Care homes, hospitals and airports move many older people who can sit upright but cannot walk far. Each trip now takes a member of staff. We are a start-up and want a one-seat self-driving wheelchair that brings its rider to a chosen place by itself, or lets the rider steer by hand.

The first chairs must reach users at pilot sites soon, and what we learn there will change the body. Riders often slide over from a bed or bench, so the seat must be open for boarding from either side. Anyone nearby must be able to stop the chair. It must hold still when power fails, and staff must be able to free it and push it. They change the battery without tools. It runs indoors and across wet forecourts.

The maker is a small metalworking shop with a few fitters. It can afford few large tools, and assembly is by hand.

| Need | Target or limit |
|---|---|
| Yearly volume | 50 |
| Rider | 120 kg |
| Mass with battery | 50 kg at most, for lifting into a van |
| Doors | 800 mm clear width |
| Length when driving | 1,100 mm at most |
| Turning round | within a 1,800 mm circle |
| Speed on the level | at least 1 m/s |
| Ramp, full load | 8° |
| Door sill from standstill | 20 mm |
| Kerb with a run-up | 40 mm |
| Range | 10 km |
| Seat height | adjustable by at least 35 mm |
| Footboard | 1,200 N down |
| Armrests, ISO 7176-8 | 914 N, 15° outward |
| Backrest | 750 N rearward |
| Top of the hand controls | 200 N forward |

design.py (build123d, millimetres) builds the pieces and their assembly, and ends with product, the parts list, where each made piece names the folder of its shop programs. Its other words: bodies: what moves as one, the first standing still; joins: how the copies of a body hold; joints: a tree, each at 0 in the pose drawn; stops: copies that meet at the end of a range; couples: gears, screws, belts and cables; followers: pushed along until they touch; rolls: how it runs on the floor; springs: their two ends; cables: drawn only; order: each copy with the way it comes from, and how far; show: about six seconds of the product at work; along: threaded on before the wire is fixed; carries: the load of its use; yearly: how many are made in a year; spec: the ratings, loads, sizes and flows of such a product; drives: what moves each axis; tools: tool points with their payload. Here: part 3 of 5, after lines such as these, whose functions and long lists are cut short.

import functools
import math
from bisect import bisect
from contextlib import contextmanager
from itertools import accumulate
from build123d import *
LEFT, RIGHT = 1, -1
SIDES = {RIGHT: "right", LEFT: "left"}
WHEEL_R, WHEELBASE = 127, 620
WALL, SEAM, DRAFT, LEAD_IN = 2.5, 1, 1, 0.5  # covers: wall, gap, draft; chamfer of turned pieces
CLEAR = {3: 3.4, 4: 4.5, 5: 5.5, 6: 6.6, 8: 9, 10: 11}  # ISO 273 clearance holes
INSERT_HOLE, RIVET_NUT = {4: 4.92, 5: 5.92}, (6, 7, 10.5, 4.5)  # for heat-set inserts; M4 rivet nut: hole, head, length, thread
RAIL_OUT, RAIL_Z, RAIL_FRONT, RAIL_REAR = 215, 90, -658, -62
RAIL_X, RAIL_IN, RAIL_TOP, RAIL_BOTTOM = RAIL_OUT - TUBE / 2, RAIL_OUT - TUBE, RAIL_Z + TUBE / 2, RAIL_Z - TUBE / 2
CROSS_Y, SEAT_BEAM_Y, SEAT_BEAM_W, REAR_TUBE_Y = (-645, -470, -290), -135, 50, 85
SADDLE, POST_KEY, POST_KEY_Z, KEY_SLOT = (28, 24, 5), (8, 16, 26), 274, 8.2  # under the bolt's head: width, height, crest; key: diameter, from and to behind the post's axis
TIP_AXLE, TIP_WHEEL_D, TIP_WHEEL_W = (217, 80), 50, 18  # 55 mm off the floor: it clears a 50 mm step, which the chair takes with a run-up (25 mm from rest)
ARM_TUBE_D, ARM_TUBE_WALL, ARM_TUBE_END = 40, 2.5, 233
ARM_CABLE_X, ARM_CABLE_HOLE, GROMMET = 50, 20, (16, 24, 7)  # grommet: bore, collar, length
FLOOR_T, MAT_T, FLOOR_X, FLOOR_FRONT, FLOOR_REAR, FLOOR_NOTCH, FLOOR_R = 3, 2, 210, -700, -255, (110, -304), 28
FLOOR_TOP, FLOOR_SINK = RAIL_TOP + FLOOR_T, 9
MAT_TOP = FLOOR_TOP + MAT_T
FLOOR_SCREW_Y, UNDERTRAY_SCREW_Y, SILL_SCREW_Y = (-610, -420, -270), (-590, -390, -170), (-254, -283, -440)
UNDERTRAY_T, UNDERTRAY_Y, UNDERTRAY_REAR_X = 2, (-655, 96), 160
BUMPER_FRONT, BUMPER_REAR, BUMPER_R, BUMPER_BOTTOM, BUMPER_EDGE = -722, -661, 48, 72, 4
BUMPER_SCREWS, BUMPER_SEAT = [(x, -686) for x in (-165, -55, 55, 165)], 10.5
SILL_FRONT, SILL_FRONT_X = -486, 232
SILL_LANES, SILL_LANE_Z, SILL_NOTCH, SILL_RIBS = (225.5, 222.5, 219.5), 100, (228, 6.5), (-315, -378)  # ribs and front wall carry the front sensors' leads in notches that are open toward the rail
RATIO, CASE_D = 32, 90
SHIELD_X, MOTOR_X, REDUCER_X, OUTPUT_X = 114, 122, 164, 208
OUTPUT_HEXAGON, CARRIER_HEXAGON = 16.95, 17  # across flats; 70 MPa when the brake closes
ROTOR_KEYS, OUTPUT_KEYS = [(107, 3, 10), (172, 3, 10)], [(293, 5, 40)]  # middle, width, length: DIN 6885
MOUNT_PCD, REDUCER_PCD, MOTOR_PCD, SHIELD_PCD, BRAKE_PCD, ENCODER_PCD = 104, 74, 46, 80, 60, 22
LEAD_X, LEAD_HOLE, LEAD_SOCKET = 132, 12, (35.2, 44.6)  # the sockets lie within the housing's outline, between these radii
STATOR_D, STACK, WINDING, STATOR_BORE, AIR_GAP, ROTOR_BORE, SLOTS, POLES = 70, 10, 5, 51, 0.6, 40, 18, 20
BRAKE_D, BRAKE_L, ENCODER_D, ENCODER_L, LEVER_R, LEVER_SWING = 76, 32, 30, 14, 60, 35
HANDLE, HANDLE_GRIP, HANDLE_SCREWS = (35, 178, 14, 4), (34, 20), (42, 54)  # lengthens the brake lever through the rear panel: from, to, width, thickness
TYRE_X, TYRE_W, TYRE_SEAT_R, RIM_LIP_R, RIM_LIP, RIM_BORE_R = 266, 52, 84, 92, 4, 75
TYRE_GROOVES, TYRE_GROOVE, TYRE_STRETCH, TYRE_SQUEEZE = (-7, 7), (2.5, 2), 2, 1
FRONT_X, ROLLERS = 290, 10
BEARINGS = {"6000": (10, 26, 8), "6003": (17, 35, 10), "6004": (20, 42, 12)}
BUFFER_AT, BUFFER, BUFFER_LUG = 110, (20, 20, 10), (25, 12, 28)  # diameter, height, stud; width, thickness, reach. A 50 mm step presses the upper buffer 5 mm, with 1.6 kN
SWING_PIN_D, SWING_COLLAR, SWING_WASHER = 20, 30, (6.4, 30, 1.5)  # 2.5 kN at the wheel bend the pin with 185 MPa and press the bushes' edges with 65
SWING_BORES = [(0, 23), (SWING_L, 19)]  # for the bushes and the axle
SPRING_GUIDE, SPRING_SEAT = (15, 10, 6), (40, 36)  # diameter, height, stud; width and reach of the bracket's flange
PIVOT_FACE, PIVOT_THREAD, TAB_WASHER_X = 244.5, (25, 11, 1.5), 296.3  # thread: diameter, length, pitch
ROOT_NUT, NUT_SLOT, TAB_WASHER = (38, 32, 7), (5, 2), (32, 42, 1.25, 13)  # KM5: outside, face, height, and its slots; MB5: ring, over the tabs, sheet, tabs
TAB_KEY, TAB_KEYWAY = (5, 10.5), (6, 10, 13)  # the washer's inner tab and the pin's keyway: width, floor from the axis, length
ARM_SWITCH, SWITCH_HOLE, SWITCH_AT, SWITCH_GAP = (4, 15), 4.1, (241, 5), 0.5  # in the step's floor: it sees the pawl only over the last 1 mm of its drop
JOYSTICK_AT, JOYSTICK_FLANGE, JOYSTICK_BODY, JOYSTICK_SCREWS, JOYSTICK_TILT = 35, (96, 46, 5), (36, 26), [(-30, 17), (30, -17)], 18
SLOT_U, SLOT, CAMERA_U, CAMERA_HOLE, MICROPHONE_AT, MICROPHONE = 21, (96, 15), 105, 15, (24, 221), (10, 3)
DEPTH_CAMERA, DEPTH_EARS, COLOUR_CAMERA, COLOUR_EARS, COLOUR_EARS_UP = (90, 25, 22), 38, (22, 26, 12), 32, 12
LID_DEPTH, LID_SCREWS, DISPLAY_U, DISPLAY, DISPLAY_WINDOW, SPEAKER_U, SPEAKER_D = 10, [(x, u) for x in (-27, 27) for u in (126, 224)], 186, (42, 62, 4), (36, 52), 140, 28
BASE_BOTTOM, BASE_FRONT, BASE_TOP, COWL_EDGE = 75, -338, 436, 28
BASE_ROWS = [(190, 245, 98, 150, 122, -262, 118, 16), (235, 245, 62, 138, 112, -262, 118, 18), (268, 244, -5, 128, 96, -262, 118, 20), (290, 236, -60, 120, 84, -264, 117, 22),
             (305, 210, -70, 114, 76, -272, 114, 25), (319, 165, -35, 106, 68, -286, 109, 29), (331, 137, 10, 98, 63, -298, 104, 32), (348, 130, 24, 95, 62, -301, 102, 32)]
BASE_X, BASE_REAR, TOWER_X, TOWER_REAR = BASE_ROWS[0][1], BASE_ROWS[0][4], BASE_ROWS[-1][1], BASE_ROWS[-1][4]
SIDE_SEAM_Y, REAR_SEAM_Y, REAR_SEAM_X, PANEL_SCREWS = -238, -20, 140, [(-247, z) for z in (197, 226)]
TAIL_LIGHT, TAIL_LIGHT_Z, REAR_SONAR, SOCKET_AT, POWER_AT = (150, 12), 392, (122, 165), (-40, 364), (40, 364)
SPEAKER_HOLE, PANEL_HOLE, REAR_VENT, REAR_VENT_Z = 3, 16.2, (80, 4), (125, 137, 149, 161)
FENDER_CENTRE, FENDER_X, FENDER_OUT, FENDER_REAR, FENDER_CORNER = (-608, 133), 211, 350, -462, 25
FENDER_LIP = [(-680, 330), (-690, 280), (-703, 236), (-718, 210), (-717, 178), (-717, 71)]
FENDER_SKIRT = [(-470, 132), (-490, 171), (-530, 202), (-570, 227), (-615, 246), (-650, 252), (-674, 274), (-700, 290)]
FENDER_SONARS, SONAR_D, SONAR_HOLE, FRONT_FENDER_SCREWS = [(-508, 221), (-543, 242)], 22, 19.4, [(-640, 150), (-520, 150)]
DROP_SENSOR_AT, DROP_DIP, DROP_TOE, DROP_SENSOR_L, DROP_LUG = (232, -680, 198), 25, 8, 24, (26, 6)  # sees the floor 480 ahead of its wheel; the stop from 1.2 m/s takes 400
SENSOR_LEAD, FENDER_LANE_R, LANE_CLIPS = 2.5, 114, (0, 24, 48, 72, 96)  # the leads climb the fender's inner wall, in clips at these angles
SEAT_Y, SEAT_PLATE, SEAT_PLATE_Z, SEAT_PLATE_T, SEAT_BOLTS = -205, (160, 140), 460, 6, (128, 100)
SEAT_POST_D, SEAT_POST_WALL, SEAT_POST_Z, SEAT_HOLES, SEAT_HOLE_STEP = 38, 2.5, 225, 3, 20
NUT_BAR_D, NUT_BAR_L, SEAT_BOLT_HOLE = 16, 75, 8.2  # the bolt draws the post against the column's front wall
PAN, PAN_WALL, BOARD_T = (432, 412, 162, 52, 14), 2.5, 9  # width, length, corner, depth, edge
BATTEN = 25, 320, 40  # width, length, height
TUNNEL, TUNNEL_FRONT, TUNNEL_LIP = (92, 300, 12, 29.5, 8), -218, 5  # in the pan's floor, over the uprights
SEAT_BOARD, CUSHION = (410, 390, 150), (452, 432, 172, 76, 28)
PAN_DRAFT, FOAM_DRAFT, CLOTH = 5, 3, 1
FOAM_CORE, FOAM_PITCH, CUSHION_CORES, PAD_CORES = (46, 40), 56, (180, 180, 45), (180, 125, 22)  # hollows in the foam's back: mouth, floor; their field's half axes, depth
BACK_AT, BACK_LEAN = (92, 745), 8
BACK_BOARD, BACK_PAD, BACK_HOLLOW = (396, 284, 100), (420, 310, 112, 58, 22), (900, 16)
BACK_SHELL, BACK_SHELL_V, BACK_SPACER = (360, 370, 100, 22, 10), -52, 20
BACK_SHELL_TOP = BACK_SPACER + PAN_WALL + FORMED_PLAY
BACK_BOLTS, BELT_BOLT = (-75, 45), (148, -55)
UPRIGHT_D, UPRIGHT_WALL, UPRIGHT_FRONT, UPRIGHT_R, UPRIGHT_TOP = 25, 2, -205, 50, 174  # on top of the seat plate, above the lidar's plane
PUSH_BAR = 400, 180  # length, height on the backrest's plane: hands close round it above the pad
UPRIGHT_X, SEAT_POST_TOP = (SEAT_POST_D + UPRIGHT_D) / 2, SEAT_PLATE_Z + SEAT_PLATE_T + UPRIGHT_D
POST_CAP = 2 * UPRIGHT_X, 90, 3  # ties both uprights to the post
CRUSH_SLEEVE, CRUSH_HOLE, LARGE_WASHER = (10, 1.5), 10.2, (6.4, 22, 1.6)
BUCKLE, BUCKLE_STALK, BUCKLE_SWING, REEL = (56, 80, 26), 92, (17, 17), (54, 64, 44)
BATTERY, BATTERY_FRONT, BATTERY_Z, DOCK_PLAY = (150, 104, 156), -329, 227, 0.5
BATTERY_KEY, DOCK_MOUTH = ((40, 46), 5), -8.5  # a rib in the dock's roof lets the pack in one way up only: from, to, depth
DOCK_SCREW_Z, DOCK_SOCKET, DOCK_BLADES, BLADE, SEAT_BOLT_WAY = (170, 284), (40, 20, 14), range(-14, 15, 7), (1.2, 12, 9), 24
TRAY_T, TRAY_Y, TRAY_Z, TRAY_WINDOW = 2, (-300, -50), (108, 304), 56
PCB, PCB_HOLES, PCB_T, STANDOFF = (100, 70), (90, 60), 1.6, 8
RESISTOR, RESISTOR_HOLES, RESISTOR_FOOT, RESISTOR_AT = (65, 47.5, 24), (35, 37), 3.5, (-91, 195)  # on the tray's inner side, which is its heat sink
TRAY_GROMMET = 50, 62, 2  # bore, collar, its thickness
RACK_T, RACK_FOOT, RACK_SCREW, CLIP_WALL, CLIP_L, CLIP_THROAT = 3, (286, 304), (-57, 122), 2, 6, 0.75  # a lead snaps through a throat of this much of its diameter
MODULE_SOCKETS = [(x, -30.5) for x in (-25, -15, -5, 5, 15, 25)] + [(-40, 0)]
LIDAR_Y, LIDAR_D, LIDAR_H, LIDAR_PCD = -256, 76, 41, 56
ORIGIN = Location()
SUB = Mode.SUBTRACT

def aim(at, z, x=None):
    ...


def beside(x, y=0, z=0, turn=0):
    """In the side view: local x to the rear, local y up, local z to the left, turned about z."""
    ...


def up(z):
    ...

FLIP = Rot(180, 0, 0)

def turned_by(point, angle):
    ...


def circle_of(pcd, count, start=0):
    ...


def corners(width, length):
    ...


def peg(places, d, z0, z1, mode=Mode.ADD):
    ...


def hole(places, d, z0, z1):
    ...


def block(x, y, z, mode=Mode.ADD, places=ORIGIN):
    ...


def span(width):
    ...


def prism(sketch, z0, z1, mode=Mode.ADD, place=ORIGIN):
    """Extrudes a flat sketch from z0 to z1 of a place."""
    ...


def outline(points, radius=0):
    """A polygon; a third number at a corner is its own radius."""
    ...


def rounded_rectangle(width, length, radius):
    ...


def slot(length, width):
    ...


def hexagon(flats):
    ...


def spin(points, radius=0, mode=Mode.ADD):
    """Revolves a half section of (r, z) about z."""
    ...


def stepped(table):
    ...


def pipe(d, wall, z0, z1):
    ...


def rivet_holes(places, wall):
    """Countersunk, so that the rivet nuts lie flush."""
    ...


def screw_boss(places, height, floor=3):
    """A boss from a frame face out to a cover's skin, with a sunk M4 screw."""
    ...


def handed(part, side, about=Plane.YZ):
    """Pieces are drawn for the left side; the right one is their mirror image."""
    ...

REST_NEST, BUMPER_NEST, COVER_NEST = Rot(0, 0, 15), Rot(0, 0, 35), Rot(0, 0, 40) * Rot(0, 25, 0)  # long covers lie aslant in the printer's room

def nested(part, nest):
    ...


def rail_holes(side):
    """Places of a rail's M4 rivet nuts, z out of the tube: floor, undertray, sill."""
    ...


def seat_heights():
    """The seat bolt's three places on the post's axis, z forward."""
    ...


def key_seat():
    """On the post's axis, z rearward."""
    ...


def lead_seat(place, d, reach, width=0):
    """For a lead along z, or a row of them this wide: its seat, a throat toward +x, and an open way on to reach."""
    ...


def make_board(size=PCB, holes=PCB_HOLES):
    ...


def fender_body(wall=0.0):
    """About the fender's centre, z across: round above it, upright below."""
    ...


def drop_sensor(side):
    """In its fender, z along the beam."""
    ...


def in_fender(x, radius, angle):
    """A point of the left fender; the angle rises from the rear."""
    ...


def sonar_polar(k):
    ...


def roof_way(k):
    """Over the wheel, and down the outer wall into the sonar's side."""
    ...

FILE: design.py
def fender_clips():
    """The place of each clip, z along its leads and x away from the skin, and the width of its row of leads."""
    clips = []
    for angle in LANE_CLIPS:
        lanes = SILL_LANES[sum(angle > sonar_polar(k)[1] for k in range(len(FENDER_SONARS))):]
        at = in_fender((lanes[0] + lanes[-1]) / 2, FENDER_LANE_R, angle)
        clips.append((aim(at, (0, *turned_by((0, 1), angle)), (0, *turned_by((-1, 0), angle))), lanes[0] - lanes[-1] + SENSOR_LEAD))
    for k in range(len(FENDER_SONARS)):
        way, across_it = roof_way(k), Vector(0, *turned_by((0, 1), sonar_polar(k)[1]))
        clips += [(aim((way[n] + way[n + 1]) / 2, along := way[n + 1] - way[n], along.cross(across_it)), SENSOR_LEAD) for n in (0, 2, 3, 4)]
    return clips


def make_front_fender(side):
    """In the side view, z across."""
    with BuildPart() as fender:
        add(Pos(*FENDER_CENTRE) * fender_body())
        add(Pos(*FENDER_CENTRE) * fender_body(WALL), mode=SUB)
        toe = [(*FENDER_LIP[-1], FENDER_CORNER), (BUMPER_REAR - 9, FENDER_LIP[-1][1]), (BUMPER_REAR - 9, 0)]
        prism(outline([FENDER_LIP[0], *((*p, 25) for p in FENDER_LIP[1:-1]), *toe, (-850, 0), (-850, FENDER_LIP[0][1])]), 0, 400, SUB)
        prism(outline([(-440, 0), (-440, FENDER_SKIRT[0][1]), FENDER_SKIRT[0], *((*p, 30) for p in FENDER_SKIRT[1:-1]), FENDER_SKIRT[-1], (-800, FENDER_SKIRT[-1][1]), (-800, 0)]), FRONT_X + 10, 400, SUB)
        block((-520, -440), (0, FENDER_SKIRT[0][1]), (SILL_FRONT_X + 14, 400), SUB)
        prism(outline([(-800, 0), (-800, BUMPER_BOTTOM), (BUMPER_REAR - 3, BUMPER_BOTTOM), (BUMPER_REAR - 3, MAT_TOP + 0.3), (-400, MAT_TOP + 0.3), (-400, 0)]), 0, 400, SUB)
        hole([Pos(*at) for at in FENDER_SONARS], SONAR_HOLE, FENDER_OUT - 9, 400)
        screws = [Pos(*at) for at in FRONT_FENDER_SCREWS]
        peg(screws, 14, FENDER_X + 1, RAIL_OUT)
        hole(screws, CLEAR[4], FENDER_X, RAIL_OUT)
        sensor, (width, thick) = beside(0).inverse() * drop_sensor(LEFT), DROP_LUG
        prism(outline([(FENDER_X + 1.5 - DROP_SENSOR_AT[0], y) for y in span(width)] + [(width / 2, y, 10) for y in span(width)[::-1]]), -thick, 0, place=sensor)
        hole(sensor, PANEL_HOLE, -thick, 0)
        with BuildPart():
            for place, width in fender_clips():
                block((-20, SENSOR_LEAD / 2 + CLIP_WALL / 2), span(width + 2 * CLIP_WALL), span(CLIP_L), places=beside(0).inverse() * place)
                lead_seat(beside(0).inverse() * place, SENSOR_LEAD + 0.5, SENSOR_LEAD + CLIP_WALL, width + 0.5)
            add(Pos(*FENDER_CENTRE) * fender_body(WALL / 2), mode=Mode.INTERSECT)
    return handed(fender.part, side, Plane.XY)


def floor_outline(inset=0.0):
    x, (notch_x, notch_y) = FLOOR_X - inset, FLOOR_NOTCH
    half = [(x, FLOOR_FRONT + inset, FLOOR_R - inset), (x, FLOOR_REAR, 4), (notch_x + 30, FLOOR_REAR, 4), (notch_x, notch_y, 4)]
    return outline(half + [(-a, b, r) for a, b, r in half[::-1]])


def make_floor_plate():
    with BuildPart() as plate:
        prism(floor_outline(), 0, FLOOR_T)
        with Locations(*[(s * RAIL_X, y, FLOOR_T) for s in SIDES for y in FLOOR_SCREW_Y]):
            CounterSinkHole(CLEAR[4] / 2, FLOOR_SINK / 2, counter_sink_angle=90)
        rivet_holes([Pos(*at, FLOOR_T) for at in BUMPER_SCREWS], FLOOR_T)
    return plate.part


def make_mat():
    with BuildPart() as mat:
        prism(floor_outline(), 0, MAT_T)
    return mat.part


def make_undertray():
    with BuildPart() as tray:
        prism(rounded_rectangle(2 * RAIL_OUT - 4, UNDERTRAY_Y[1] - UNDERTRAY_Y[0], 8), 0, UNDERTRAY_T, place=Pos(0, sum(UNDERTRAY_Y) / 2))
        hole([Pos(s * x, y) for s in SIDES for x, y in [(RAIL_X, y) for y in UNDERTRAY_SCREW_Y] + [(UNDERTRAY_REAR_X, REAR_TUBE_Y)]], CLEAR[4], 0, UNDERTRAY_T)
        hole([Pos(0, y) for y in UNDERTRAY_SCREW_Y], 8, 0, UNDERTRAY_T)  # drains
    return tray.part


def make_bumper():
    plan = lambda w: outline([(s * (FLOOR_X + 0.7 - w), y, r) for s, y, r in ((-1, -600, 0), (-1, BUMPER_FRONT + w, BUMPER_R - w), (1, BUMPER_FRONT + w, BUMPER_R - w), (1, -600, 0))])
    with BuildPart() as bumper:
        prism(plan(0), BUMPER_BOTTOM, MAT_TOP)
        fillet(bumper.edges().filter_by(Plane.XY).filter_by(lambda e: e.center().Y < -610), BUMPER_EDGE)
        prism(plan(WALL), BUMPER_BOTTOM + WALL, RAIL_TOP, SUB)
        prism(floor_outline(-0.4), RAIL_TOP - 1, MAT_TOP, SUB)
        block(span(600), (BUMPER_REAR, 0), (0, 200), SUB)
        block(span(600), (FLOOR_FRONT + 8, 0), (RAIL_TOP - 1, 200), SUB)
        posts = [Pos(*at, RAIL_TOP) * FLIP for at in BUMPER_SCREWS]  # screwed from below: it comes off with the mat in place
        screw_boss(posts, RAIL_TOP - BUMPER_BOTTOM, BUMPER_SEAT)
        hole(posts, 9, 0, RIVET_NUT[2] - FLOOR_T + 0.3)
    return nested(bumper.part, BUMPER_NEST)


def make_sill(side):
    plan = lambda w: outline([(FLOOR_X + 0.5 - w, SIDE_SEAM_Y - SEAM / 2 + w), (BASE_X - w, SIDE_SEAM_Y - SEAM / 2 + w), (BASE_X - w, BASE_ROWS[0][5], 40), (SILL_FRONT_X - w, SILL_FRONT + w, 8 - w), (FLOOR_X + 0.5 - w, SILL_FRONT + w)])
    with BuildPart() as sill:
        prism(plan(0), BASE_BOTTOM, MAT_TOP)
        with BuildPart(mode=SUB):
            prism(plan(WALL), 0, MAT_TOP - WALL)
            block((0, BASE_X), span(WALL), (RAIL_Z, MAT_TOP), SUB, [Pos(0, y) for y in SILL_RIBS])
        block((0, RAIL_OUT + 0.3), span(2000), (0, RAIL_TOP + 0.5), SUB)
        for place in rail_holes(LEFT)[2]:
            taper = max(0, (place.position.Y - BASE_ROWS[0][5]) / (SILL_FRONT - BASE_ROWS[0][5]))
            screw_boss(place, BASE_X + taper * (SILL_FRONT_X - BASE_X) - RAIL_OUT)
        block((0, SILL_NOTCH[0]), span(20), span(SILL_NOTCH[1]), SUB, [Pos(0, y, SILL_LANE_Z) for y in (SILL_FRONT, *SILL_RIBS)])
    return handed(sill.part, side)


# ======== Seat and backrest ========
def dish(size, wall=0.0, more=0.0, draft=PAN_DRAFT):
    """A drawn tray with its rim on z = 0 and its floor on top, or the room inside its wall; more runs it on below the rim."""
    width, length, corner, depth, edge = size
    grow = more * math.tan(math.radians(draft)) - wall
    with BuildPart() as solid:
        extrude(up(-more) * rounded_rectangle(width + 2 * grow, length + 2 * grow, corner + grow), amount=depth - wall + more, taper=draft)
        fillet(solid.faces().sort_by(Axis.Z)[-1].edges(), edge - wall)
    return solid.part


def seat_bolts(way=1):
    """About the seat's middle; the pan, drawn floor up, has them the other way."""
    return [Pos(0, way * (SEAT_BEAM_Y - SEAT_Y)) * p for p in corners(*SEAT_BOLTS)]


def make_batten():
    with BuildPart() as batten:
        block(span(BATTEN[0]), span(BATTEN[1]), (0, BATTEN[2]))
        hole([Pos(0, p.position.Y) for p in seat_bolts()[:2]], CLEAR[8], 0, BATTEN[2])
    return batten.part


def pan_body(wall=0.0, more=0.0):
    with BuildPart() as solid:
        add(dish(PAN, wall, more))
        add(Pos(0, SEAT_Y - TUNNEL_FRONT - TUNNEL[1] / 2, PAN[3]) * FLIP * dish(TUNNEL, -wall), mode=SUB)
        fillet(solid.edges(Select.NEW), TUNNEL_LIP - wall)
    return solid.part


def make_seat_pan():
    with BuildPart() as pan:
        add(pan_body())
        add(pan_body(PAN_WALL), mode=SUB)
        hole(seat_bolts(-1), CLEAR[8], 0, PAN[3])
    return pan.part


def back_bolts():
    return [Pos(s * UPRIGHT_X, v) for s in SIDES for v in BACK_BOLTS], [Pos(s * BELT_BOLT[0], BELT_BOLT[1]) for s in SIDES]


def make_back_shell():
    with BuildPart() as shell:
        add(dish(BACK_SHELL))
        add(dish(BACK_SHELL, PAN_WALL), mode=SUB)
        hole([Pos(0, -BACK_SHELL_V) * p for row in back_bolts() for p in row], CLEAR[6], 0, BACK_SHELL[3])
    return shell.part


def upholstery(size, less=0.0, more=0.0):
    """Cushion or back pad with its back on z = 0; less the cloth, it is the foam."""
    with BuildPart() as pad:
        add(dish(size, less, more, FOAM_DRAFT))
        if size == BACK_PAD:
            radius, deep = BACK_HOLLOW
            hole(aim((0, 0, size[3] - deep + radius), (0, 1, 0)), 2 * (radius + less), *span(400))
    return pad.part


def make_cloth(size):
    with BuildPart() as cloth:
        add(upholstery(size))
        add(upholstery(size, CLOTH), mode=SUB)
    return cloth.part


def foam_cores(field, nuts):
    """Moulded-in hollows on a grid soften the foam and lighten it; they keep clear of the nuts' pockets."""
    a, b, depth = field
    grid = [Vector(i, j) * FOAM_PITCH for i in range(-3, 4) for j in range(-3, 4)]
    with Locations(*[p for p in grid if math.hypot(p.X / a, p.Y / b) < 1 and all((p - nut.position).length > FOAM_CORE[0] / 2 + 16 for nut in nuts)]):
        Cone(FOAM_CORE[0] / 2, FOAM_CORE[1] / 2, depth, align=(Align.CENTER, Align.CENTER, Align.MIN), mode=SUB)


def nut_pockets(places):
    with Locations(*places):
        Cone(14, 12.5, 5, align=(Align.CENTER, Align.CENTER, Align.MIN), mode=SUB)


def make_cushion():
    with BuildPart() as cushion:
        add(upholstery(CUSHION, CLOTH))
        nut_pockets(seat_bolts())
        foam_cores(CUSHION_CORES, seat_bolts())
    return cushion.part


def make_back_pad():
    with BuildPart() as pad:
        add(upholstery(BACK_PAD, CLOTH))
        nut_pockets(nuts := [p for row in back_bolts() for p in row])
        foam_cores(PAD_CORES, nuts)
    return pad.part


def make_seat_board():
    with BuildPart() as board:
        prism(rounded_rectangle(*SEAT_BOARD), 0, BOARD_T)
        hole(seat_bolts(), 10, 0, BOARD_T)
    return board.part


def make_back_board():
    with BuildPart() as board:
        prism(rounded_rectangle(*BACK_BOARD), 0, BOARD_T)
        hole([p for row in back_bolts() for p in row], 8, 0, BOARD_T)
    return board.part


def make_seat_plate():
    with BuildPart() as plate:
        prism(rounded_rectangle(*SEAT_PLATE, 10), 0, SEAT_PLATE_T)
        hole(corners(*SEAT_BOLTS), CLEAR[8], 0, SEAT_PLATE_T)
        hole(ORIGIN, SEAT_POST_D + 0.3, 0, SEAT_PLATE_T)
    return plate.part


def make_post_cap():
    with BuildPart() as cap:
        prism(rounded_rectangle(*POST_CAP[:2], 4), 0, POST_CAP[2])
    return cap.part


def make_seat_post():
    with BuildPart() as post:
        pipe(SEAT_POST_D, SEAT_POST_WALL, SEAT_POST_Z, SEAT_POST_TOP)
        hole(seat_heights(), CLEAR[8], 0, SEAT_POST_D)
        prism(slot(2 * (POST_KEY_Z + POST_KEY[0] / 2 - SEAT_POST_Z), KEY_SLOT), 0, SEAT_POST_D, SUB, up(SEAT_POST_Z - POST_KEY_Z) * key_seat())
    return post.part


def make_nut_bar():
    with BuildPart() as bar:
        peg(ORIGIN, NUT_BAR_D, SEAT_POST_Z, SEAT_POST_Z + NUT_BAR_L)
        hole(seat_heights(), 8, *span(NUT_BAR_D))
    return bar.part


BACK_PLANE = Pos(0, *BACK_AT) * Rot(90 - BACK_LEAN, 0, 0)  # the back of the backrest's board: x across, y up, z toward the rider
UPRIGHT_BEHIND = BACK_SHELL_TOP + LARGE_WASHER[2] + UPRIGHT_D / 2


def upright_path():
    """The upright's centre line: its front end, the corner of its two straights, its top."""
    start = Vector(0, UPRIGHT_FRONT, SEAT_POST_TOP - UPRIGHT_D / 2)
    top = (BACK_PLANE * Pos(0, UPRIGHT_TOP, -UPRIGHT_BEHIND)).position
    return start, Vector(0, top.Y - (top.Z - start.Z) * math.tan(math.radians(BACK_LEAN)), start.Z), top


def make_upright():
    points = upright_path()
    with BuildPart() as upright:
        with BuildLine() as path:
            FilletPolyline(*points, radius=UPRIGHT_R)
        with BuildSketch(Plane(points[0], z_dir=(0, 1, 0))):
            Circle(UPRIGHT_D / 2)
            Circle(UPRIGHT_D / 2 - UPRIGHT_WALL, mode=SUB)
        sweep(path=path.line)
        hole([BACK_PLANE * Pos(0, v, -UPRIGHT_BEHIND) for v in BACK_BOLTS], CRUSH_HOLE, *span(UPRIGHT_D))
        hole(push_bar_place(), UPRIGHT_D + 0.3, *span(2 * UPRIGHT_D))  # its mouth fits the push bar
    return upright.part


def push_bar_place():
    """The middle of the push bar, z across the chair."""
    return BACK_PLANE * aim((0, PUSH_BAR[1], -UPRIGHT_BEHIND), (1, 0, 0), (0, 1, 0))


def make_push_bar():
    with BuildPart() as bar:
        pipe(UPRIGHT_D, UPRIGHT_WALL, *span(PUSH_BAR[0]))
    return bar.part


def make_crush_sleeve():
    with BuildPart() as sleeve:  # the backrest's bolts clamp through it
        pipe(*CRUSH_SLEEVE, *span(UPRIGHT_D))
    return sleeve.part


# ======== Bought parts ========
HEADS = {"ISO4762": {3: (5.5, 3), 4: (7, 4), 5: (8.5, 5), 6: (10, 6), 8: (13, 8)}, "ISO7380": {4: (7.6, 2.2), 6: (10.5, 3.3), 8: (14, 4.4)},
         "ISO10642": {4: (9, 2.48)}, "ISO7045": {3: (5.6, 2.4)}, "TAPPING": {2.9: (5.5, 2.4), 4.2: (8, 3.5)}}
NUTS = {8: (13, 6.8, 9.2), 12: (18, 10.8, 14.4), 16: (19, 3, 3)}  # across flats, hexagon, over all


def make_screw(standard, d, length):
    head, high = HEADS[standard][d]
    r, tip = d / 2, (0.8 * d, 0.1 * d) if standard == "TAPPING" else (0.12 * d, 0.38 * d)
    crown = {"ISO4762": [(head / 2, 0), (head / 2, 0.9 * high), (0.45 * head, high)], "ISO10642": [(r, -high), (head / 2, 0)]}.get(
        standard, [(head / 2, 0), (head / 2, 0.3 * high), (0.42 * head, 0.72 * high), (0.26 * head, high)])
    top = crown[-1][1]
    with BuildPart() as screw:
        spin([(0, -length), (tip[1], -length), (r, tip[0] - length)] + ([] if standard == "ISO10642" else [(r, 0)]) + crown + [(0, top)])
        if standard in ("ISO7045", "TAPPING"):
            block(span(0.45 * head), span(0.8), (top - 1.4, top), SUB, [ORIGIN, Rot(0, 0, 90)])
        else:
            prism(hexagon(0.8 * d if standard == "ISO4762" else 0.62 * d), top - 0.55 * high, top, SUB)
    return screw.part


def make_nut(d):
    flats, high, over = NUTS[d]
    with BuildPart() as nut:
        prism(hexagon(flats), 0, high)
        if over > high:
            spin([(0, high), (0.47 * flats, high), (0.4 * flats, over), (0, over)])
        hole(ORIGIN, d, 0, over)
    return nut.part


def make_ring(bore, outside, high):
    with BuildPart() as ring:
        pipe(outside, (outside - bore) / 2, 0, high)
    return ring.part


def make_bearing(size, inner):
    bore, outside, width = BEARINGS[size]
    split = (bore + 0.32 * (outside - bore)) / 2
    with BuildPart() as ring:
        r0, r1 = (bore / 2, split) if inner else (split + 0.25, outside / 2)
        with BuildSketch(Plane.XZ) as shape:
            add(outline([(r0, 0), (r1, 0), (r1, width), (r0, width)]))
            chamfer(shape.vertices().group_by(Axis.X)[0 if inner else -1], 0.3)
        revolve(axis=Axis.Z)
    return ring.part


def make_dowel(d, length):
    with BuildPart() as pin:
        stepped(([(d, length)], []))
    return pin.part


def make_key(width, length):
    with BuildPart() as key:
        prism(slot(length, width), 0, width)
    return key.part


def make_disc_springs(bore, outside, sheet, high):
    """Two that meet at their outer edges, as fitted."""
    half = [(bore / 2, sheet), (bore / 2, 0), (bore / 2 + 0.4, 0), (outside / 2, high / 2 - sheet)]
    with BuildPart() as pair:
        spin([(outside / 2 - 0.6, high / 2), *half, *((r, high - z) for r, z in half[::-1])])
    return pair.part


def make_rivet_nut():
    """Flush in its hole; the collar that its neck folds behind the wall is left off."""
    body, head, length, threaded = RIVET_NUT
    with BuildPart() as nut:
        spin([(2.35, 0), (head / 2, 0), (body / 2, (body - head) / 2), (body / 2, 0.4 - length), (body / 2 - 0.4, -length), (2, -length), (2, threaded - length), (2.35, threaded - length)])
    return nut.part


def make_tee_nut(d):
    """Its flange lies on z = 0, the barrel runs into the board."""
    with BuildPart() as nut:
        peg(ORIGIN, 2 * d + 6, 0, 1.5)
        peg(ORIGIN, d + 2, -8, 0)
        hole(ORIGIN, d, -8, 1.5)
    return nut.part


def make_insert(d, length):
    with BuildPart() as insert:
        pipe(d + 1, 0.5, -length, 0)
    return insert.part


def make_spring_guide():
    with BuildPart() as guide:
        spin([(0, -SPRING_GUIDE[2]), (2, -SPRING_GUIDE[2]), (2, 0), (SPRING_GUIDE[0] / 2, 0), (SPRING_GUIDE[0] / 2 - 2, SPRING_GUIDE[1], 2), (0, SPRING_GUIDE[1])])
    return guide.part


def make_buffer():
    d, high, stud = BUFFER
    with BuildPart() as buffer:
        spin([(0, -stud), (3, -stud), (3, 0), (d / 2, 0), (d / 2, high, 1.5), (0, high)])
    return buffer.part


def make_tyre():
    """Airless 10 x 2 inch tyre; its bead is stretched onto the rim and squeezed between the lips."""
    with BuildPart() as tyre:
        with BuildSketch(Plane.XZ):
            with BuildLine():
                lip, bead, flank = RIM_LIP_R + 0.2, TYRE_SEAT_R - TYRE_STRETCH, RIM_LIP - TYRE_SQUEEZE
                Polyline((lip + 2, 0), (lip, flank), (bead, flank), (bead, TYRE_W - flank), (lip, TYRE_W - flank), (lip + 2, TYRE_W), (WHEEL_R - TYRE_W / 2, TYRE_W))
                ThreePointArc((WHEEL_R - TYRE_W / 2, TYRE_W), (WHEEL_R, TYRE_W / 2), (WHEEL_R - TYRE_W / 2, 0))
                Line((WHEEL_R - TYRE_W / 2, 0), (lip + 2, 0))
            make_face()
            with Locations(*[(WHEEL_R - 1, TYRE_W / 2 + z) for z in TYRE_GROOVES]):
                Rectangle(2 * TYRE_GROOVE[1], TYRE_GROOVE[0], mode=SUB)
        revolve(axis=Axis.Z)
    return tyre.part


def make_tip_wheel():
    with BuildPart() as wheel:
        spin([(6.1, 0), (TIP_WHEEL_D / 2, 0, 5), (TIP_WHEEL_D / 2, TIP_WHEEL_W, 5), (6.1, TIP_WHEEL_W)])
    return wheel.part


def make_tip_sleeve():
    with BuildPart() as sleeve:
        peg(ORIGIN, 12, -0.3, TIP_WHEEL_W + 0.3)
        for z in (-1.8, TIP_WHEEL_W + 0.3):
            peg(ORIGIN, 18, z, z + 1.5)
        hole(ORIGIN, 8.2, -2, TIP_WHEEL_W + 2)
    return sleeve.part


# The motor's stack, windings and rotor have z = 0 on the stack's seat and their leads toward +z.
def make_stator():
    with BuildPart() as stack:
        pipe(STATOR_D, (STATOR_D - STATOR_BORE) / 2, 0, STACK)
        block((STATOR_BORE / 2 - 1.2, STATOR_BORE / 2 + 1.2), span(1.2), (0, STACK), SUB, [Rot(0, 0, k * 360 / SLOTS) for k in range(SLOTS)])
    return stack.part


def make_windings():
    r0, r1 = STATOR_BORE / 2 + 1.3, STATOR_D / 2 - 2
    with BuildPart() as coils:
        for z, way in ((0, -1), (STACK, 1)):
            spin([(r0, z), (r1, z), (r1, z + way * WINDING, 1.5), (r0, z + way * WINDING, 1.5)])
            block((r0 - 1, r1 + 1), span(1), (z + way * 1.2, z + way * WINDING), SUB, [Rot(0, 0, k * 360 / SLOTS) for k in range(SLOTS)])
    return coils.part


def make_hall_board():
    with BuildPart() as board:
        pipe(STATOR_D - 5, 5.5, STACK + WINDING, STACK + WINDING + 1)
        block((26, 28.5), span(4), (STACK + WINDING + 1, STACK + WINDING + 2.5), places=[Rot(0, 0, a) for a in (-24, 0, 24)])
    return board.part


def make_rotor():
    r = STATOR_BORE / 2 - AIR_GAP
    with BuildPart() as rotor:
        pipe(2 * r, r - ROTOR_BORE / 2, -2, STACK + 2)
        block((r - 2.7, r + 1), span(0.5), (-2, STACK + 2), SUB, [Rot(0, 0, k * 360 / POLES) for k in range(POLES)])
    return rotor.part


REDUCER_L = OUTPUT_X - REDUCER_X


def keyed_bore(d, key, z0, z1):
    hole(ORIGIN, d, z0, z1)
    block(span(key), (0, d / 2 + 0.4 * key + 0.3), (z0, z1), SUB)


def make_reducer_case():
    with BuildPart() as case:
        stepped(([(CASE_D, REDUCER_L), (41.95, 2)], [(60, 2), (20, 1), (36, 8), (64, 27), (35, 8)]))
        hole(circle_of(MOTOR_PCD, 4, 45), 4, 2, 10.5)
        hole(circle_of(REDUCER_PCD, 4), 5, REDUCER_L - 13, REDUCER_L)
    return case.part


def make_reducer_carrier():
    """Output carrier with both planet stages, their teeth not drawn."""
    with BuildPart() as carrier:
        peg(ORIGIN, 30, 26, REDUCER_L + 1)
        peg(ORIGIN, 58, 33, 37.5)
        peg(ORIGIN, 58, 20.5, 25)
        peg(circle_of(39.5, 3), 24, 12, 20.5)
        peg(circle_of(47.5, 4, 45), 16, 25, 33)
        prism(hexagon(CARRIER_HEXAGON), 25.5, REDUCER_L + 1, SUB)
    return carrier.part


def make_reducer_sun():
    with BuildPart() as sun:
        peg(ORIGIN, 19, 3.2, 11.5)
        peg(ORIGIN, 15, 11.5, 20)
        keyed_bore(10.03, ROTOR_KEYS[1][1], 3, 15)
    return sun.part


# The brake has z = 0 on the end shield, the encoder on the brake's back, and both point toward the middle of the chair.
def make_brake_body():
    with BuildPart() as brake:
        spin([(5.6, BRAKE_L), (BRAKE_D / 2, BRAKE_L, 1.5), (BRAKE_D / 2, 9.7), (BRAKE_D / 2 - 0.5, 9.7), (BRAKE_D / 2 - 0.5, 5.5), (10, 5.5), (10, 15), (5.6, 15)])
        peg(circle_of(BRAKE_PCD, 3, 60), 7, 0, 5.5)
        hole(circle_of(BRAKE_PCD, 3, 60), 4.3, 0, BRAKE_L)
        hole(circle_of(ENCODER_PCD, 2, 90), 3, BRAKE_L - 8, BRAKE_L)
    return brake.part


def make_brake_disc():
    with BuildPart() as disc:
        peg(ORIGIN, 52, 0.05, 5.45)
        peg(ORIGIN, 18, 0.5, 14)
        hole(ORIGIN, 10, 0, 14)
        block(span(3), (-6.5, 0), (0, 14), SUB)
    return disc.part


def make_brake_lever():
    with BuildPart() as lever:
        peg(ORIGIN, 48, BRAKE_L, BRAKE_L + 4)
        prism(slot(LEVER_R - 14, 11), BRAKE_L, BRAKE_L + 4, place=Pos(LEVER_R / 2 + 7, 0))
        hole([Pos(x, 0) for x in HANDLE_SCREWS], 4, BRAKE_L, BRAKE_L + 4)
        hole(ORIGIN, ENCODER_D + 0.4, BRAKE_L, BRAKE_L + 4)
    return lever.part


def make_encoder_body():
    with BuildPart() as encoder:
        peg(ORIGIN, ENCODER_D, 0, ENCODER_L)
        block((-21, -13), span(10), (6, 12))  # its socket
        hole(ORIGIN, 15, 0, ENCODER_L - 1.5)
        hole(circle_of(ENCODER_PCD, 2, 90), 3.2, 0, ENCODER_L)
    return encoder.part


def make_encoder_magnet():
    with BuildPart() as magnet:
        peg(ORIGIN, 14, 3, 11)
        hole(ORIGIN, 8.05, 3, 11)
    return magnet.part


def make_motor_socket(poles):
    """Its mouth lies on z = 0; a rib keys the plug."""
    with BuildPart() as socket:
        peg(ORIGIN, LEAD_HOLE - 0.05, LEAD_SOCKET[0] - LEAD_SOCKET[1], 0)
        hole(ORIGIN, 9, -6, 0)
        block((-5, -3.8), span(1.5), (-6, 0))
        peg(circle_of(4.6, poles), 4.5 / poles, -6, -1)
    return socket.part


def make_wave_washer(bore, outside, sheet, high):
    """Three waves, as fitted."""
    wave, turns = (high - sheet) / 2, [math.radians(10 * k) for k in range(36)]
    rims = [Edge.make_spline([(d / 2 * math.cos(a), d / 2 * math.sin(a), wave + wave * math.cos(3 * a)) for a in turns], periodic=True) for d in (bore, outside)]
    with BuildPart() as washer:
        extrude(Face.make_surface_from_curves(*rims), amount=sheet, dir=(0, 0, 1))
    return washer.part


def make_tube_plug():
    r = UPRIGHT_D / 2 - UPRIGHT_WALL + 0.02  # its ribs, as the tube has bent them
    with BuildPart() as plug:
        spin([(0, 4), (UPRIGHT_D / 2, 4, 3), (UPRIGHT_D / 2, 0), (r, 0), (r, -10), (r - 1, -12), (r - 2.5, -12), (r - 2.5, 1), (0, 1)])
    return plug.part


def make_arm_switch():
    with BuildPart() as switch:
        peg(ORIGIN, ARM_SWITCH[0], -ARM_SWITCH[1], 0)
    return switch.part


def make_root_nut():
    outside, face, high = ROOT_NUT
    r, slope = PIVOT_THREAD[0] / 2, (outside - face) / 2 * math.tan(math.radians(30))
    with BuildPart() as nut:
        spin([(r, 0), (face / 2, 0), (outside / 2, slope), (outside / 2, high - LEAD_IN), (outside / 2 - LEAD_IN, high), (r, high)])
        block((outside / 2 - NUT_SLOT[1], outside), span(NUT_SLOT[0]), (0, high), SUB, [Rot(0, 0, 90 * k) for k in range(4)])
    return nut.part


def make_tab_washer():
    """Its inner tab lies in the pin's keyway; the outer tab on -x is drawn as folded into a slot of the nut."""
    ring, over, sheet, tabs = TAB_WASHER
    r, fold, rise = PIVOT_THREAD[0] / 2 + 0.05, ROOT_NUT[0] / 2 - NUT_SLOT[1] + 0.2, (over - ring) / 2 * math.tan(math.radians(25))
    standing = [(ring / 2 - 1, 0), (ring / 2, 0), (over / 2, rise), (over / 2 - 0.5, rise + sheet), (ring / 2, sheet), (ring / 2 - 1, sheet)]
    folded = [(ring / 2 - 1, 0), (fold + sheet, 0, sheet), (fold + sheet, 5), (fold, 5), (fold, sheet), (ring / 2 - 1, sheet)]
    with BuildPart() as washer:
        pipe(ring, ring / 2 - r, 0, sheet)
        block((TAB_KEY[1], r + 1), span(TAB_KEY[0]), (0, sheet))
        for k in range(tabs):
            prism(outline(standing if k else folded), *span(NUT_SLOT[0] - 1), place=Rot(0, 0, 180 + k * 360 / tabs) * Rot(90, 0, 0))
    return washer.part


def make_grommet():
    """Its collar lies on z = 0; two barbs catch behind the wall."""
    bore, collar, length = GROMMET
    r = ARM_CABLE_HOLE / 2 - 0.05
    barb = [(r - 1, -ARM_TUBE_WALL - 0.3), (r + 0.5, -ARM_TUBE_WALL - 0.3), (r + 0.5, -ARM_TUBE_WALL - 0.8), (r - 0.2, 1 - length), (r - 1, 1 - length)]
    with BuildPart() as grommet:
        spin([(bore / 2, 1.5, 1), (collar / 2, 1.5), (collar / 2, 0), (r, 0), (r, -length, 0.5), (bore / 2, -length, 1)])
        for turn in (0, 180):
            revolve(Rot(0, 0, turn - 12) * (Plane.XZ * outline(barb)), Axis.Z, 24)
    return grommet.part


def make_joystick_base():
    with BuildPart() as base:
        prism(rounded_rectangle(*JOYSTICK_FLANGE[:2], 10), 0, JOYSTICK_FLANGE[2])
        peg(ORIGIN, JOYSTICK_BODY[0], -JOYSTICK_BODY[1], 0)
        spin([(0, 5), (18, 5), (16, 9, 2), (9, 12), (0, 12)])
        spin([(0, -7), (8, 12), (0, 12)], mode=SUB)
        with Locations((0, 0, -4)):
            Sphere(7.1, mode=SUB)
        spin([(0, -4), (3.6, -4), (9.6, 12), (0, 12)], mode=SUB)
        hole([Pos(*at) for at in JOYSTICK_SCREWS], 3.2, 0, 5)
        hole([Pos(*at) for at in JOYSTICK_SCREWS], 6.2, 2.5, 5)
        peg([Pos(-40, y) for y in (-13, 0, 13)], 10, 5, 6.5)  # horn, on/off and speed keys
    return base.part


def make_joystick_stick():
    with BuildPart() as stick:
        with Locations((0, 0, -4)):
            Sphere(7)
        spin([(0, -4), (3, -4), (3, 19), (9, 23), (17, 27, 3), (15, 36, 5), (0, 38)])
    return stick.part


def make_depth_camera():
    """Looks along -z from z = 0; its window fills the slot of the pod."""
    length, width, depth = DEPTH_CAMERA
    with BuildPart() as camera:
        prism(slot(length + 10, width), 0, depth, place=Rot(0, 0, 90))
        prism(slot(SLOT[0] - 0.6, SLOT[1] - 0.6), 0.6 - WALL, 0, place=Rot(0, 0, 90))
        block(span(DEPTH_EARS + 7), span(9), (10, 12))
        hole([Pos(x, 0) for x in span(DEPTH_EARS)], 3.2, 10, 12)
    return camera.part


def make_colour_camera():
    with BuildPart() as camera:
        peg(ORIGIN, CAMERA_HOLE - 0.6, 0.6 - WALL, 3)
        hole(ORIGIN, 7, -WALL, 1.2 - WALL)
        block(span(COLOUR_CAMERA[0]), span(COLOUR_CAMERA[1]), (3, COLOUR_CAMERA[2]))
        block(span(COLOUR_EARS + 7), span(9), (10, 12), places=Pos(0, COLOUR_EARS_UP))
        hole([Pos(x, COLOUR_EARS_UP) for x in span(COLOUR_EARS)], 3.2, 10, 12)
    return camera.part


def make_display():
    with BuildPart() as display:
        block(span(DISPLAY[0]), span(DISPLAY[1]), (-DISPLAY[2], 0))
        prism(rounded_rectangle(DISPLAY_WINDOW[0] - 0.6, DISPLAY_WINDOW[1] - 0.6, 2), 0, WALL - 0.5)
    return display.part


def make_speaker():
    with BuildPart() as speaker:
        spin([(0, -2), (6, -2.4), (SPEAKER_D / 2 - 2.5, -0.6), (SPEAKER_D / 2 - 2.5, 0), (SPEAKER_D / 2, 0), (SPEAKER_D / 2, -2.5), (10, -5), (10, -10), (0, -10)])
    return speaker.part


def make_sonar():
    with BuildPart() as sonar:
        spin([(0, 1), (7, 1), (7.5, 1.5), (SONAR_D / 2, 1.5, 1), (SONAR_D / 2, 0), (SONAR_D / 2 - 1.5, 0), (SONAR_D / 2 - 1.5, -14), (0, -14)])
    return sonar.part


def make_drop_sensor():
    with BuildPart() as sensor:
        peg(ORIGIN, 19, 0, 4)
        hole(ORIGIN, 12, 3, 4)  # its window
        peg(ORIGIN, 16, -14, 0)
        peg(ORIGIN, 14, -DROP_SENSOR_L, -14)
    return sensor.part

def make_lidar():
    r = LIDAR_D / 2
    with BuildPart() as lidar:
        spin([(0, 0), (r, 0), (r, 22), (r - 2, 22), (r - 3, LIDAR_H - 4), (r - 1.5, LIDAR_H - 4), (r - 1.5, LIDAR_H, 2.5), (0, LIDAR_H)])
        hole(circle_of(LIDAR_PCD, 3, 90), 3, 0, 6)
    return lidar.part


def make_tail_light():
    with BuildPart() as light:
        prism(slot(*TAIL_LIGHT), 0, 2)
        prism(slot(TAIL_LIGHT[0] - 4.4, TAIL_LIGHT[1] - 4.4), -6, 0)
    return light.part


def make_panel_part(kind):
    """Parts for a 16 mm panel hole, their collar on z = 0."""
    with BuildPart() as part:
        peg(ORIGIN, 19, 0, {"socket": 6, "switch": 2}[kind])
        peg(ORIGIN, 16, -10, 0)
        peg(ORIGIN, 14, {"socket": -16, "switch": -26}[kind], -10)
        if kind == "socket":
            hole(ORIGIN, 13, -4, 6)
            peg(circle_of(7, 3), 1.6, -4, 3)
        if kind == "switch":
            peg(ORIGIN, 12, 2, 3)
    return part.part


def make_battery():
    """On the front plane: its handle toward +z, its contacts on z = 0."""
    with BuildPart() as pack:
        prism(rounded_rectangle(BATTERY[0], BATTERY[2], 6), 0, BATTERY[1])
        prism(rounded_rectangle(90, 60, 10), BATTERY[1] - 26, BATTERY[1], SUB)
        block(span(92), span(16), (BATTERY[1] - 9, BATTERY[1]))
        (x0, x1), deep = BATTERY_KEY
        block((x0 - 1, x1 + 1), (BATTERY[2] / 2 - deep - 1, BATTERY[2]), (0, BATTERY[1]), SUB)
        block(span(BLADE[0]), span(BLADE[1] + 2), (0, BLADE[2] + 1), SUB, [Pos(x, 0) for x in DOCK_BLADES])  # sprung contacts
    return pack.part


def make_dock_socket():
    with BuildPart() as socket:
        block(span(DOCK_SOCKET[0]), span(DOCK_SOCKET[1]), (-DOCK_SOCKET[2], 0))
        block(span(DOCK_SOCKET[0] + 23), span(DOCK_SOCKET[1]), (-11, -9))
        hole([Pos(x, 0) for x in span(DOCK_SOCKET[0] + 14)], 3.2, -11, -9)
        block(span(BLADE[0]), span(BLADE[1]), (0, BLADE[2]), places=[Pos(x, 0) for x in DOCK_BLADES])
    return socket.part


def make_braking_resistor():
    """Its foot lies on z = 0, and its lead leaves along x."""
    length, width, high = RESISTOR
    with BuildPart() as resistor:
        block(span(length), span(width), (0, RESISTOR_FOOT))
        block(span(length), span(27), (0, high))
        block(span(length), span(2), (high - 3, high), SUB, [Pos(0, y) for y in range(-10, 11, 4)])
        hole(corners(*RESISTOR_HOLES), 4.4, 0, RESISTOR_FOOT)
    return resistor.part


def make_tray_grommet():
    bore, collar, lip = TRAY_GROMMET
    with BuildPart() as grommet:
        half = [(TRAY_WINDOW / 2, TRAY_T / 2), (collar / 2, TRAY_T / 2), (collar / 2, TRAY_T / 2 + lip, 1), (bore / 2, TRAY_T / 2 + lip, 1.5)]
        spin(half + [(p[0], -p[1], *p[2:]) for p in half[::-1]])
    return grommet.part


def make_module(computer):
    """Computer or router on the boards' hole pattern."""
    with BuildPart() as module:
        add(make_board())
        block((-34, 34), (-24, 24), (PCB_T, 10 if computer else 16))
        if computer:
            block(span(1.6), span(48), (10, 20), places=[Pos(x, 0) for x in range(-32, 33, 8)])
            prism(rounded_rectangle(40, 40, 3), 20, 30)  # its fan, under a finger guard
            hole(ORIGIN, 38, 20, 29)
            peg(ORIGIN, 18, 20, 29)
            block(span(3), span(26), (29, 30), SUB, [Pos(x, 0) for x in range(-12, 13, 4)])
        block(span(9), span(8), (PCB_T, 10), places=[Pos(*at) for at in MODULE_SOCKETS])
        block(span(7), span(5), (4, 10), SUB, [Pos(*at) for at in MODULE_SOCKETS])
    return module.part


BUCKLE_PLANE = Pos(0, -8, 5) * Rot(-BUCKLE_SWING[0], 0, 0) * Rot(0, 0, BUCKLE_SWING[1])


def make_buckle():
    """Its eye lies on z = 0 and its stalk hangs along -y."""
    width, length, thick = BUCKLE
    with BuildPart() as lock:
        Box(width, length, thick)
        fillet(lock.edges(), 5)
    with BuildPart() as buckle:
        prism(slot(34, 24), 0, 8, place=Pos(0, -5) * Rot(0, 0, 90))
        prism(outline([(-9, 0), (9, 0), (20, 12 - BUCKLE_STALK, 6), (14, -BUCKLE_STALK - 4), (-14, -BUCKLE_STALK - 4), (-20, 12 - BUCKLE_STALK, 6)]), 0, 9, place=BUCKLE_PLANE * Pos(0, -4, -3))
        case = BUCKLE_PLANE * Pos(0, -BUCKLE_STALK - length / 2, 2)
        with Locations(case):
            add(lock.part)
        block(span(width - 12), (-length / 2, 12 - length / 2), (-6, -3), SUB, case)  # takes the tongue
        hole(ORIGIN, CLEAR[6], 0, 8)
        hole(ORIGIN, 13, 8, 20)
    return buckle.part


def make_belt_reel():
    width, length, thick = REEL
    with BuildPart() as reel:
        prism(slot(44, 24), 0, 8, place=Pos(0, -10) * Rot(0, 0, 90))
        prism(rounded_rectangle(length, thick, 14), *span(width), place=aim((0, -18 - length / 2, thick / 2), (1, 0, 0), (0, 1, 0)))
        block(span(24), (-34, -20), (0, 8))
        block((-width / 2 - 22, 0), (-64, -36), (20, 23))  # the belt's tongue, drawn in
        hole(ORIGIN, CLEAR[6], 0, 8)
    return reel.part


# ======== Catalogue units ========
SWING_BUSH_BORE = SWING_PIN_D  # shaft diameter
SWING_BUSH_OD = SWING_BORES[0][1]  # housing bore
SWING_BUSH_L = 11.5  # length in all, flange included
SWING_BUSH_FLANGE = 30  # flange diameter
SWING_BUSH_T = 1.5  # flange thickness
SWING_BUSH_CH = 0.8  # length of the lead-in outside


def make_swing_bush_bush():
    with BuildPart() as bush:
        with Locations((0, 0, SWING_BUSH_T - SWING_BUSH_L)):
            Cylinder(SWING_BUSH_OD / 2, SWING_BUSH_L, align=(Align.CENTER, Align.CENTER, Align.MIN))
        chamfer(bush.edges().filter_by(GeomType.CIRCLE).sort_by(Axis.Z)[0], SWING_BUSH_CH, SWING_BUSH_CH * math.tan(math.radians(30)), reference=bush.faces().filter_by(GeomType.CYLINDER)[0])
        Cylinder(SWING_BUSH_FLANGE / 2, SWING_BUSH_T, align=(Align.CENTER, Align.CENTER, Align.MIN))
        Cylinder(SWING_BUSH_BORE / 2, 3 * SWING_BUSH_L, mode=Mode.SUBTRACT)
        rims = bush.edges().filter_by(GeomType.CIRCLE)
        chamfer(rims.group_by(Axis.Z)[-1].sort_by(SortBy.RADIUS)[0], 0.3 * SWING_BUSH_T)
        fillet(rims.group_by(Axis.Z)[-1].sort_by(SortBy.RADIUS)[-1], 0.2 * SWING_BUSH_T)
    return bush.part


ROOT_BUSH_BORE = 25  # shaft diameter
ROOT_BUSH_OD = 28  # housing bore
ROOT_BUSH_L = 16.5  # length in all, flange included
ROOT_BUSH_FLANGE = 35  # flange diameter
ROOT_BUSH_T = 1.5  # flange thickness
ROOT_BUSH_CH = 1.2  # length of the lead-in outside


def make_root_bush_bush():
    with BuildPart() as bush:
        with Locations((0, 0, ROOT_BUSH_T - ROOT_BUSH_L)):
            Cylinder(ROOT_BUSH_OD / 2, ROOT_BUSH_L, align=(Align.CENTER, Align.CENTER, Align.MIN))
        chamfer(bush.edges().filter_by(GeomType.CIRCLE).sort_by(Axis.Z)[0], ROOT_BUSH_CH, ROOT_BUSH_CH * math.tan(math.radians(30)), reference=bush.faces().filter_by(GeomType.CYLINDER)[0])
        Cylinder(ROOT_BUSH_FLANGE / 2, ROOT_BUSH_T, align=(Align.CENTER, Align.CENTER, Align.MIN))
        Cylinder(ROOT_BUSH_BORE / 2, 3 * ROOT_BUSH_L, mode=Mode.SUBTRACT)
        rims = bush.edges().filter_by(GeomType.CIRCLE)
        chamfer(rims.group_by(Axis.Z)[-1].sort_by(SortBy.RADIUS)[0], 0.3 * ROOT_BUSH_T)
        fillet(rims.group_by(Axis.Z)[-1].sort_by(SortBy.RADIUS)[-1], 0.2 * ROOT_BUSH_T)
    return bush.part


SHAFT_SEAL_D = 25  # shaft diameter
SHAFT_SEAL_OD = 40  # outer diameter, of the housing's bore
SHAFT_SEAL_W = 7  # width
SHAFT_SEAL_DUST = 0  # dust lips: 0 for type A, 1 for type AS


def make_shaft_seal_seal():
    r, h, w = SHAFT_SEAL_D / 2, (SHAFT_SEAL_OD - SHAFT_SEAL_D) / 2, SHAFT_SEAL_W  # h is the room between shaft and housing
    ring = [(0.93, 0), (1, 0.1), (1, 0.9), (0.93, 1), (0.76, 1), (0.72, 0.95), (0.72, 0.28)]
    # the lip touches the shaft at 0.72 of the width: steep (45 deg) on the oil side, shallow (25 deg) on the air side
    lip = [(0.3, 0.28), (0.25, 0.42), (0.3, 0.56), (0.3, 0.76), (0.36, 0.8), (0.36, 0.88), (0.3, 0.95), (0.23, 0.95), (0, 0.72), (0.205, 0.28), (0.22, 0)]
    with BuildPart() as seal:
        with BuildSketch(Plane.XZ):
            with BuildLine():
                Polyline(*[(r + a * h, b * w) for a, b in ring], *[(r + a * w, b * w) for a, b in lip], close=True)
            make_face()
            with Locations((r + 0.34 * w, 0.66 * w)):
                Circle(0.07 * w)  # the garter spring, in its groove, a little to the air side of the edge
            if SHAFT_SEAL_DUST:
                with BuildLine():
                    Polyline(*[(r + a * w, b * w) for a, b in [(0.25, 0.02), (0.25, 0.2), (0, 0.1), (0, 0.04)]], close=True)
                make_face()
        revolve(axis=Axis.Z)
    return seal.part


EMERGENCY_STOP_D = 16  # threaded body in the hole
EMERGENCY_STOP_COLLAR = 20  # collar diameter
EMERGENCY_STOP_COLLAR_H = 5  # collar height
EMERGENCY_STOP_HEAD = 30  # mushroom head diameter
EMERGENCY_STOP_HEAD_H = 14  # head height
EMERGENCY_STOP_RISE = 27  # head's top above the panel, without a key
EMERGENCY_STOP_TRAVEL = 4  # travel to the latch
EMERGENCY_STOP_KEY_D = 0  # lock barrel in the head, 0 for twist release
EMERGENCY_STOP_PANEL = 2  # panel thickness that it is drawn for
EMERGENCY_STOP_MAX_PANEL = 3.5  # thickest panel
EMERGENCY_STOP_NUT = 20  # fixing ring diameter
EMERGENCY_STOP_NUT_H = 4  # fixing ring height
EMERGENCY_STOP_DEEP = 28  # depth behind the panel's front, without solder tabs
EMERGENCY_STOP_BLOCK_W = 8.8  # width of one contact block
EMERGENCY_STOP_BLOCK_L = 17.8  # length of the contact blocks
EMERGENCY_STOP_BLOCKS = 2  # contact blocks side by side
EMERGENCY_STOP_SCREW = 0  # head of a terminal screw, turned from behind (0: solder tabs)
EMERGENCY_STOP_TERM_W = 2.8  # solder tab's width (0: screw terminals)
EMERGENCY_STOP_TERM_T = 0.5  # solder tab's thickness
EMERGENCY_STOP_TERM_L = 6  # solder tab's length


def make_emergency_stop_body():
    with BuildPart() as body:
        Cylinder(EMERGENCY_STOP_COLLAR / 2, EMERGENCY_STOP_COLLAR_H, align=(Align.CENTER, Align.CENTER, Align.MIN))
        fillet(body.edges().group_by(Axis.Z)[-1], 1.2)
        Cylinder(EMERGENCY_STOP_D / 2, EMERGENCY_STOP_MAX_PANEL + EMERGENCY_STOP_NUT_H + 2, rotation=(180, 0, 0), align=(Align.CENTER, Align.CENTER, Align.MIN))
        with Locations((0, 0, EMERGENCY_STOP_COLLAR_H)):
            Cylinder(0.41 * EMERGENCY_STOP_D + 0.15, 2 * EMERGENCY_STOP_TRAVEL + 2, mode=Mode.SUBTRACT)  # the head's stem slides here
    return body.part


def make_emergency_stop_head():
    with BuildPart() as head:
        with Locations((0, 0, EMERGENCY_STOP_RISE - EMERGENCY_STOP_HEAD_H / 2)):
            Cylinder(EMERGENCY_STOP_HEAD / 2, EMERGENCY_STOP_HEAD_H)
        fillet(head.edges().group_by(Axis.Z)[-1], 0.5 * EMERGENCY_STOP_HEAD_H)
        fillet(head.edges().group_by(Axis.Z)[0], 1.5)
        with Locations((0, 0, EMERGENCY_STOP_COLLAR_H - 0.8)):
            Cylinder(0.41 * EMERGENCY_STOP_D, EMERGENCY_STOP_RISE - EMERGENCY_STOP_COLLAR_H - 2, align=(Align.CENTER, Align.CENTER, Align.MIN))
        if EMERGENCY_STOP_KEY_D:
            with Locations((0, 0, EMERGENCY_STOP_RISE - 1)):
                Cylinder(EMERGENCY_STOP_KEY_D / 2, 5, align=(Align.CENTER, Align.CENTER, Align.MIN))
            with Locations((0, 0, EMERGENCY_STOP_RISE + 4)):
                Box(2, 0.55 * EMERGENCY_STOP_KEY_D, 6, mode=Mode.SUBTRACT)  # keyway
        else:
            with BuildSketch(Plane.XY.offset(EMERGENCY_STOP_RISE)):  # arrows that show the way to turn
                for a in (0, 120, 240):
                    SlotArc(CenterArc((0, 0), 0.19 * EMERGENCY_STOP_HEAD, a, 60), 0.035 * EMERGENCY_STOP_HEAD)
                    with Locations(Location((0.19 * EMERGENCY_STOP_HEAD * math.cos(math.radians(a)), 0.19 * EMERGENCY_STOP_HEAD * math.sin(math.radians(a)), 0), (0, 0, a + 30))):
                        RegularPolygon(0.07 * EMERGENCY_STOP_HEAD, 3)
            extrude(amount=-0.7, mode=Mode.SUBTRACT)
    return head.part


def make_emergency_stop_nut():
    with BuildPart() as nut:
        with Locations((0, 0, -EMERGENCY_STOP_PANEL - EMERGENCY_STOP_NUT_H / 2)):
            Cylinder(EMERGENCY_STOP_NUT / 2, EMERGENCY_STOP_NUT_H)
            with PolarLocations(EMERGENCY_STOP_NUT / 2, 12):
                Cylinder(0.05 * EMERGENCY_STOP_NUT, EMERGENCY_STOP_NUT_H, mode=Mode.SUBTRACT)
            Cylinder(EMERGENCY_STOP_D / 2, EMERGENCY_STOP_NUT_H, mode=Mode.SUBTRACT)
    return nut.part


def make_emergency_stop_contacts():
    top = -EMERGENCY_STOP_MAX_PANEL - EMERGENCY_STOP_NUT_H - 2
    with BuildPart() as contacts:
        with Locations((0, 0, top - 3)):
            Box(EMERGENCY_STOP_COLLAR, EMERGENCY_STOP_COLLAR, 6)  # coupling on the body's end
        fillet(contacts.edges().filter_by(Axis.Z), 2)
        with Locations((0, 0, (top - 6 - EMERGENCY_STOP_DEEP) / 2)):
            with GridLocations(EMERGENCY_STOP_BLOCK_W, 0, EMERGENCY_STOP_BLOCKS, 1):
                Box(EMERGENCY_STOP_BLOCK_W - 0.3, EMERGENCY_STOP_BLOCK_L, EMERGENCY_STOP_DEEP + top - 6)
        if EMERGENCY_STOP_SCREW:
            with GridLocations(EMERGENCY_STOP_BLOCK_W, EMERGENCY_STOP_BLOCK_L, EMERGENCY_STOP_BLOCKS, 2):
                with Locations((0, 0, 8 - EMERGENCY_STOP_DEEP)):
                    Box(4.5, 12, 4.5, mode=Mode.SUBTRACT)  # the wire goes in at the block's end
            with GridLocations(EMERGENCY_STOP_BLOCK_W, EMERGENCY_STOP_BLOCK_L - 10, EMERGENCY_STOP_BLOCKS, 2):
                with Locations((0, 0, -EMERGENCY_STOP_DEEP)):
                    Cylinder(EMERGENCY_STOP_SCREW / 2 + 0.5, 6, mode=Mode.SUBTRACT)
                with Locations((0, 0, 2.2 - EMERGENCY_STOP_DEEP)):
                    Cylinder(EMERGENCY_STOP_SCREW / 2, 2.4)  # terminal screw, sunk
                with Locations((0, 0, 1 - EMERGENCY_STOP_DEEP)):
                    Box(EMERGENCY_STOP_SCREW, 1, 1.6, mode=Mode.SUBTRACT)
        else:
            with Locations((0, 0, -EMERGENCY_STOP_DEEP - EMERGENCY_STOP_TERM_L / 2)):
                with GridLocations(EMERGENCY_STOP_BLOCK_W, EMERGENCY_STOP_BLOCK_L - 1.6 * EMERGENCY_STOP_TERM_W, EMERGENCY_STOP_BLOCKS, 2):
                    Box(EMERGENCY_STOP_TERM_W, EMERGENCY_STOP_TERM_T, EMERGENCY_STOP_TERM_L)
    return contacts.part


THUMB_SCREW_D = 5  # thread diameter, major
THUMB_SCREW_PITCH = 0.8  # thread pitch, coarse
THUMB_SCREW_HEAD = 20  # head diameter
THUMB_SCREW_K = 4  # height of the knurled disc
THUMB_SCREW_H = 11.5  # height over the seat, with the collar
THUMB_SCREW_COLLAR = 10  # collar diameter
THUMB_SCREW_N = 57  # grooves of the knurl
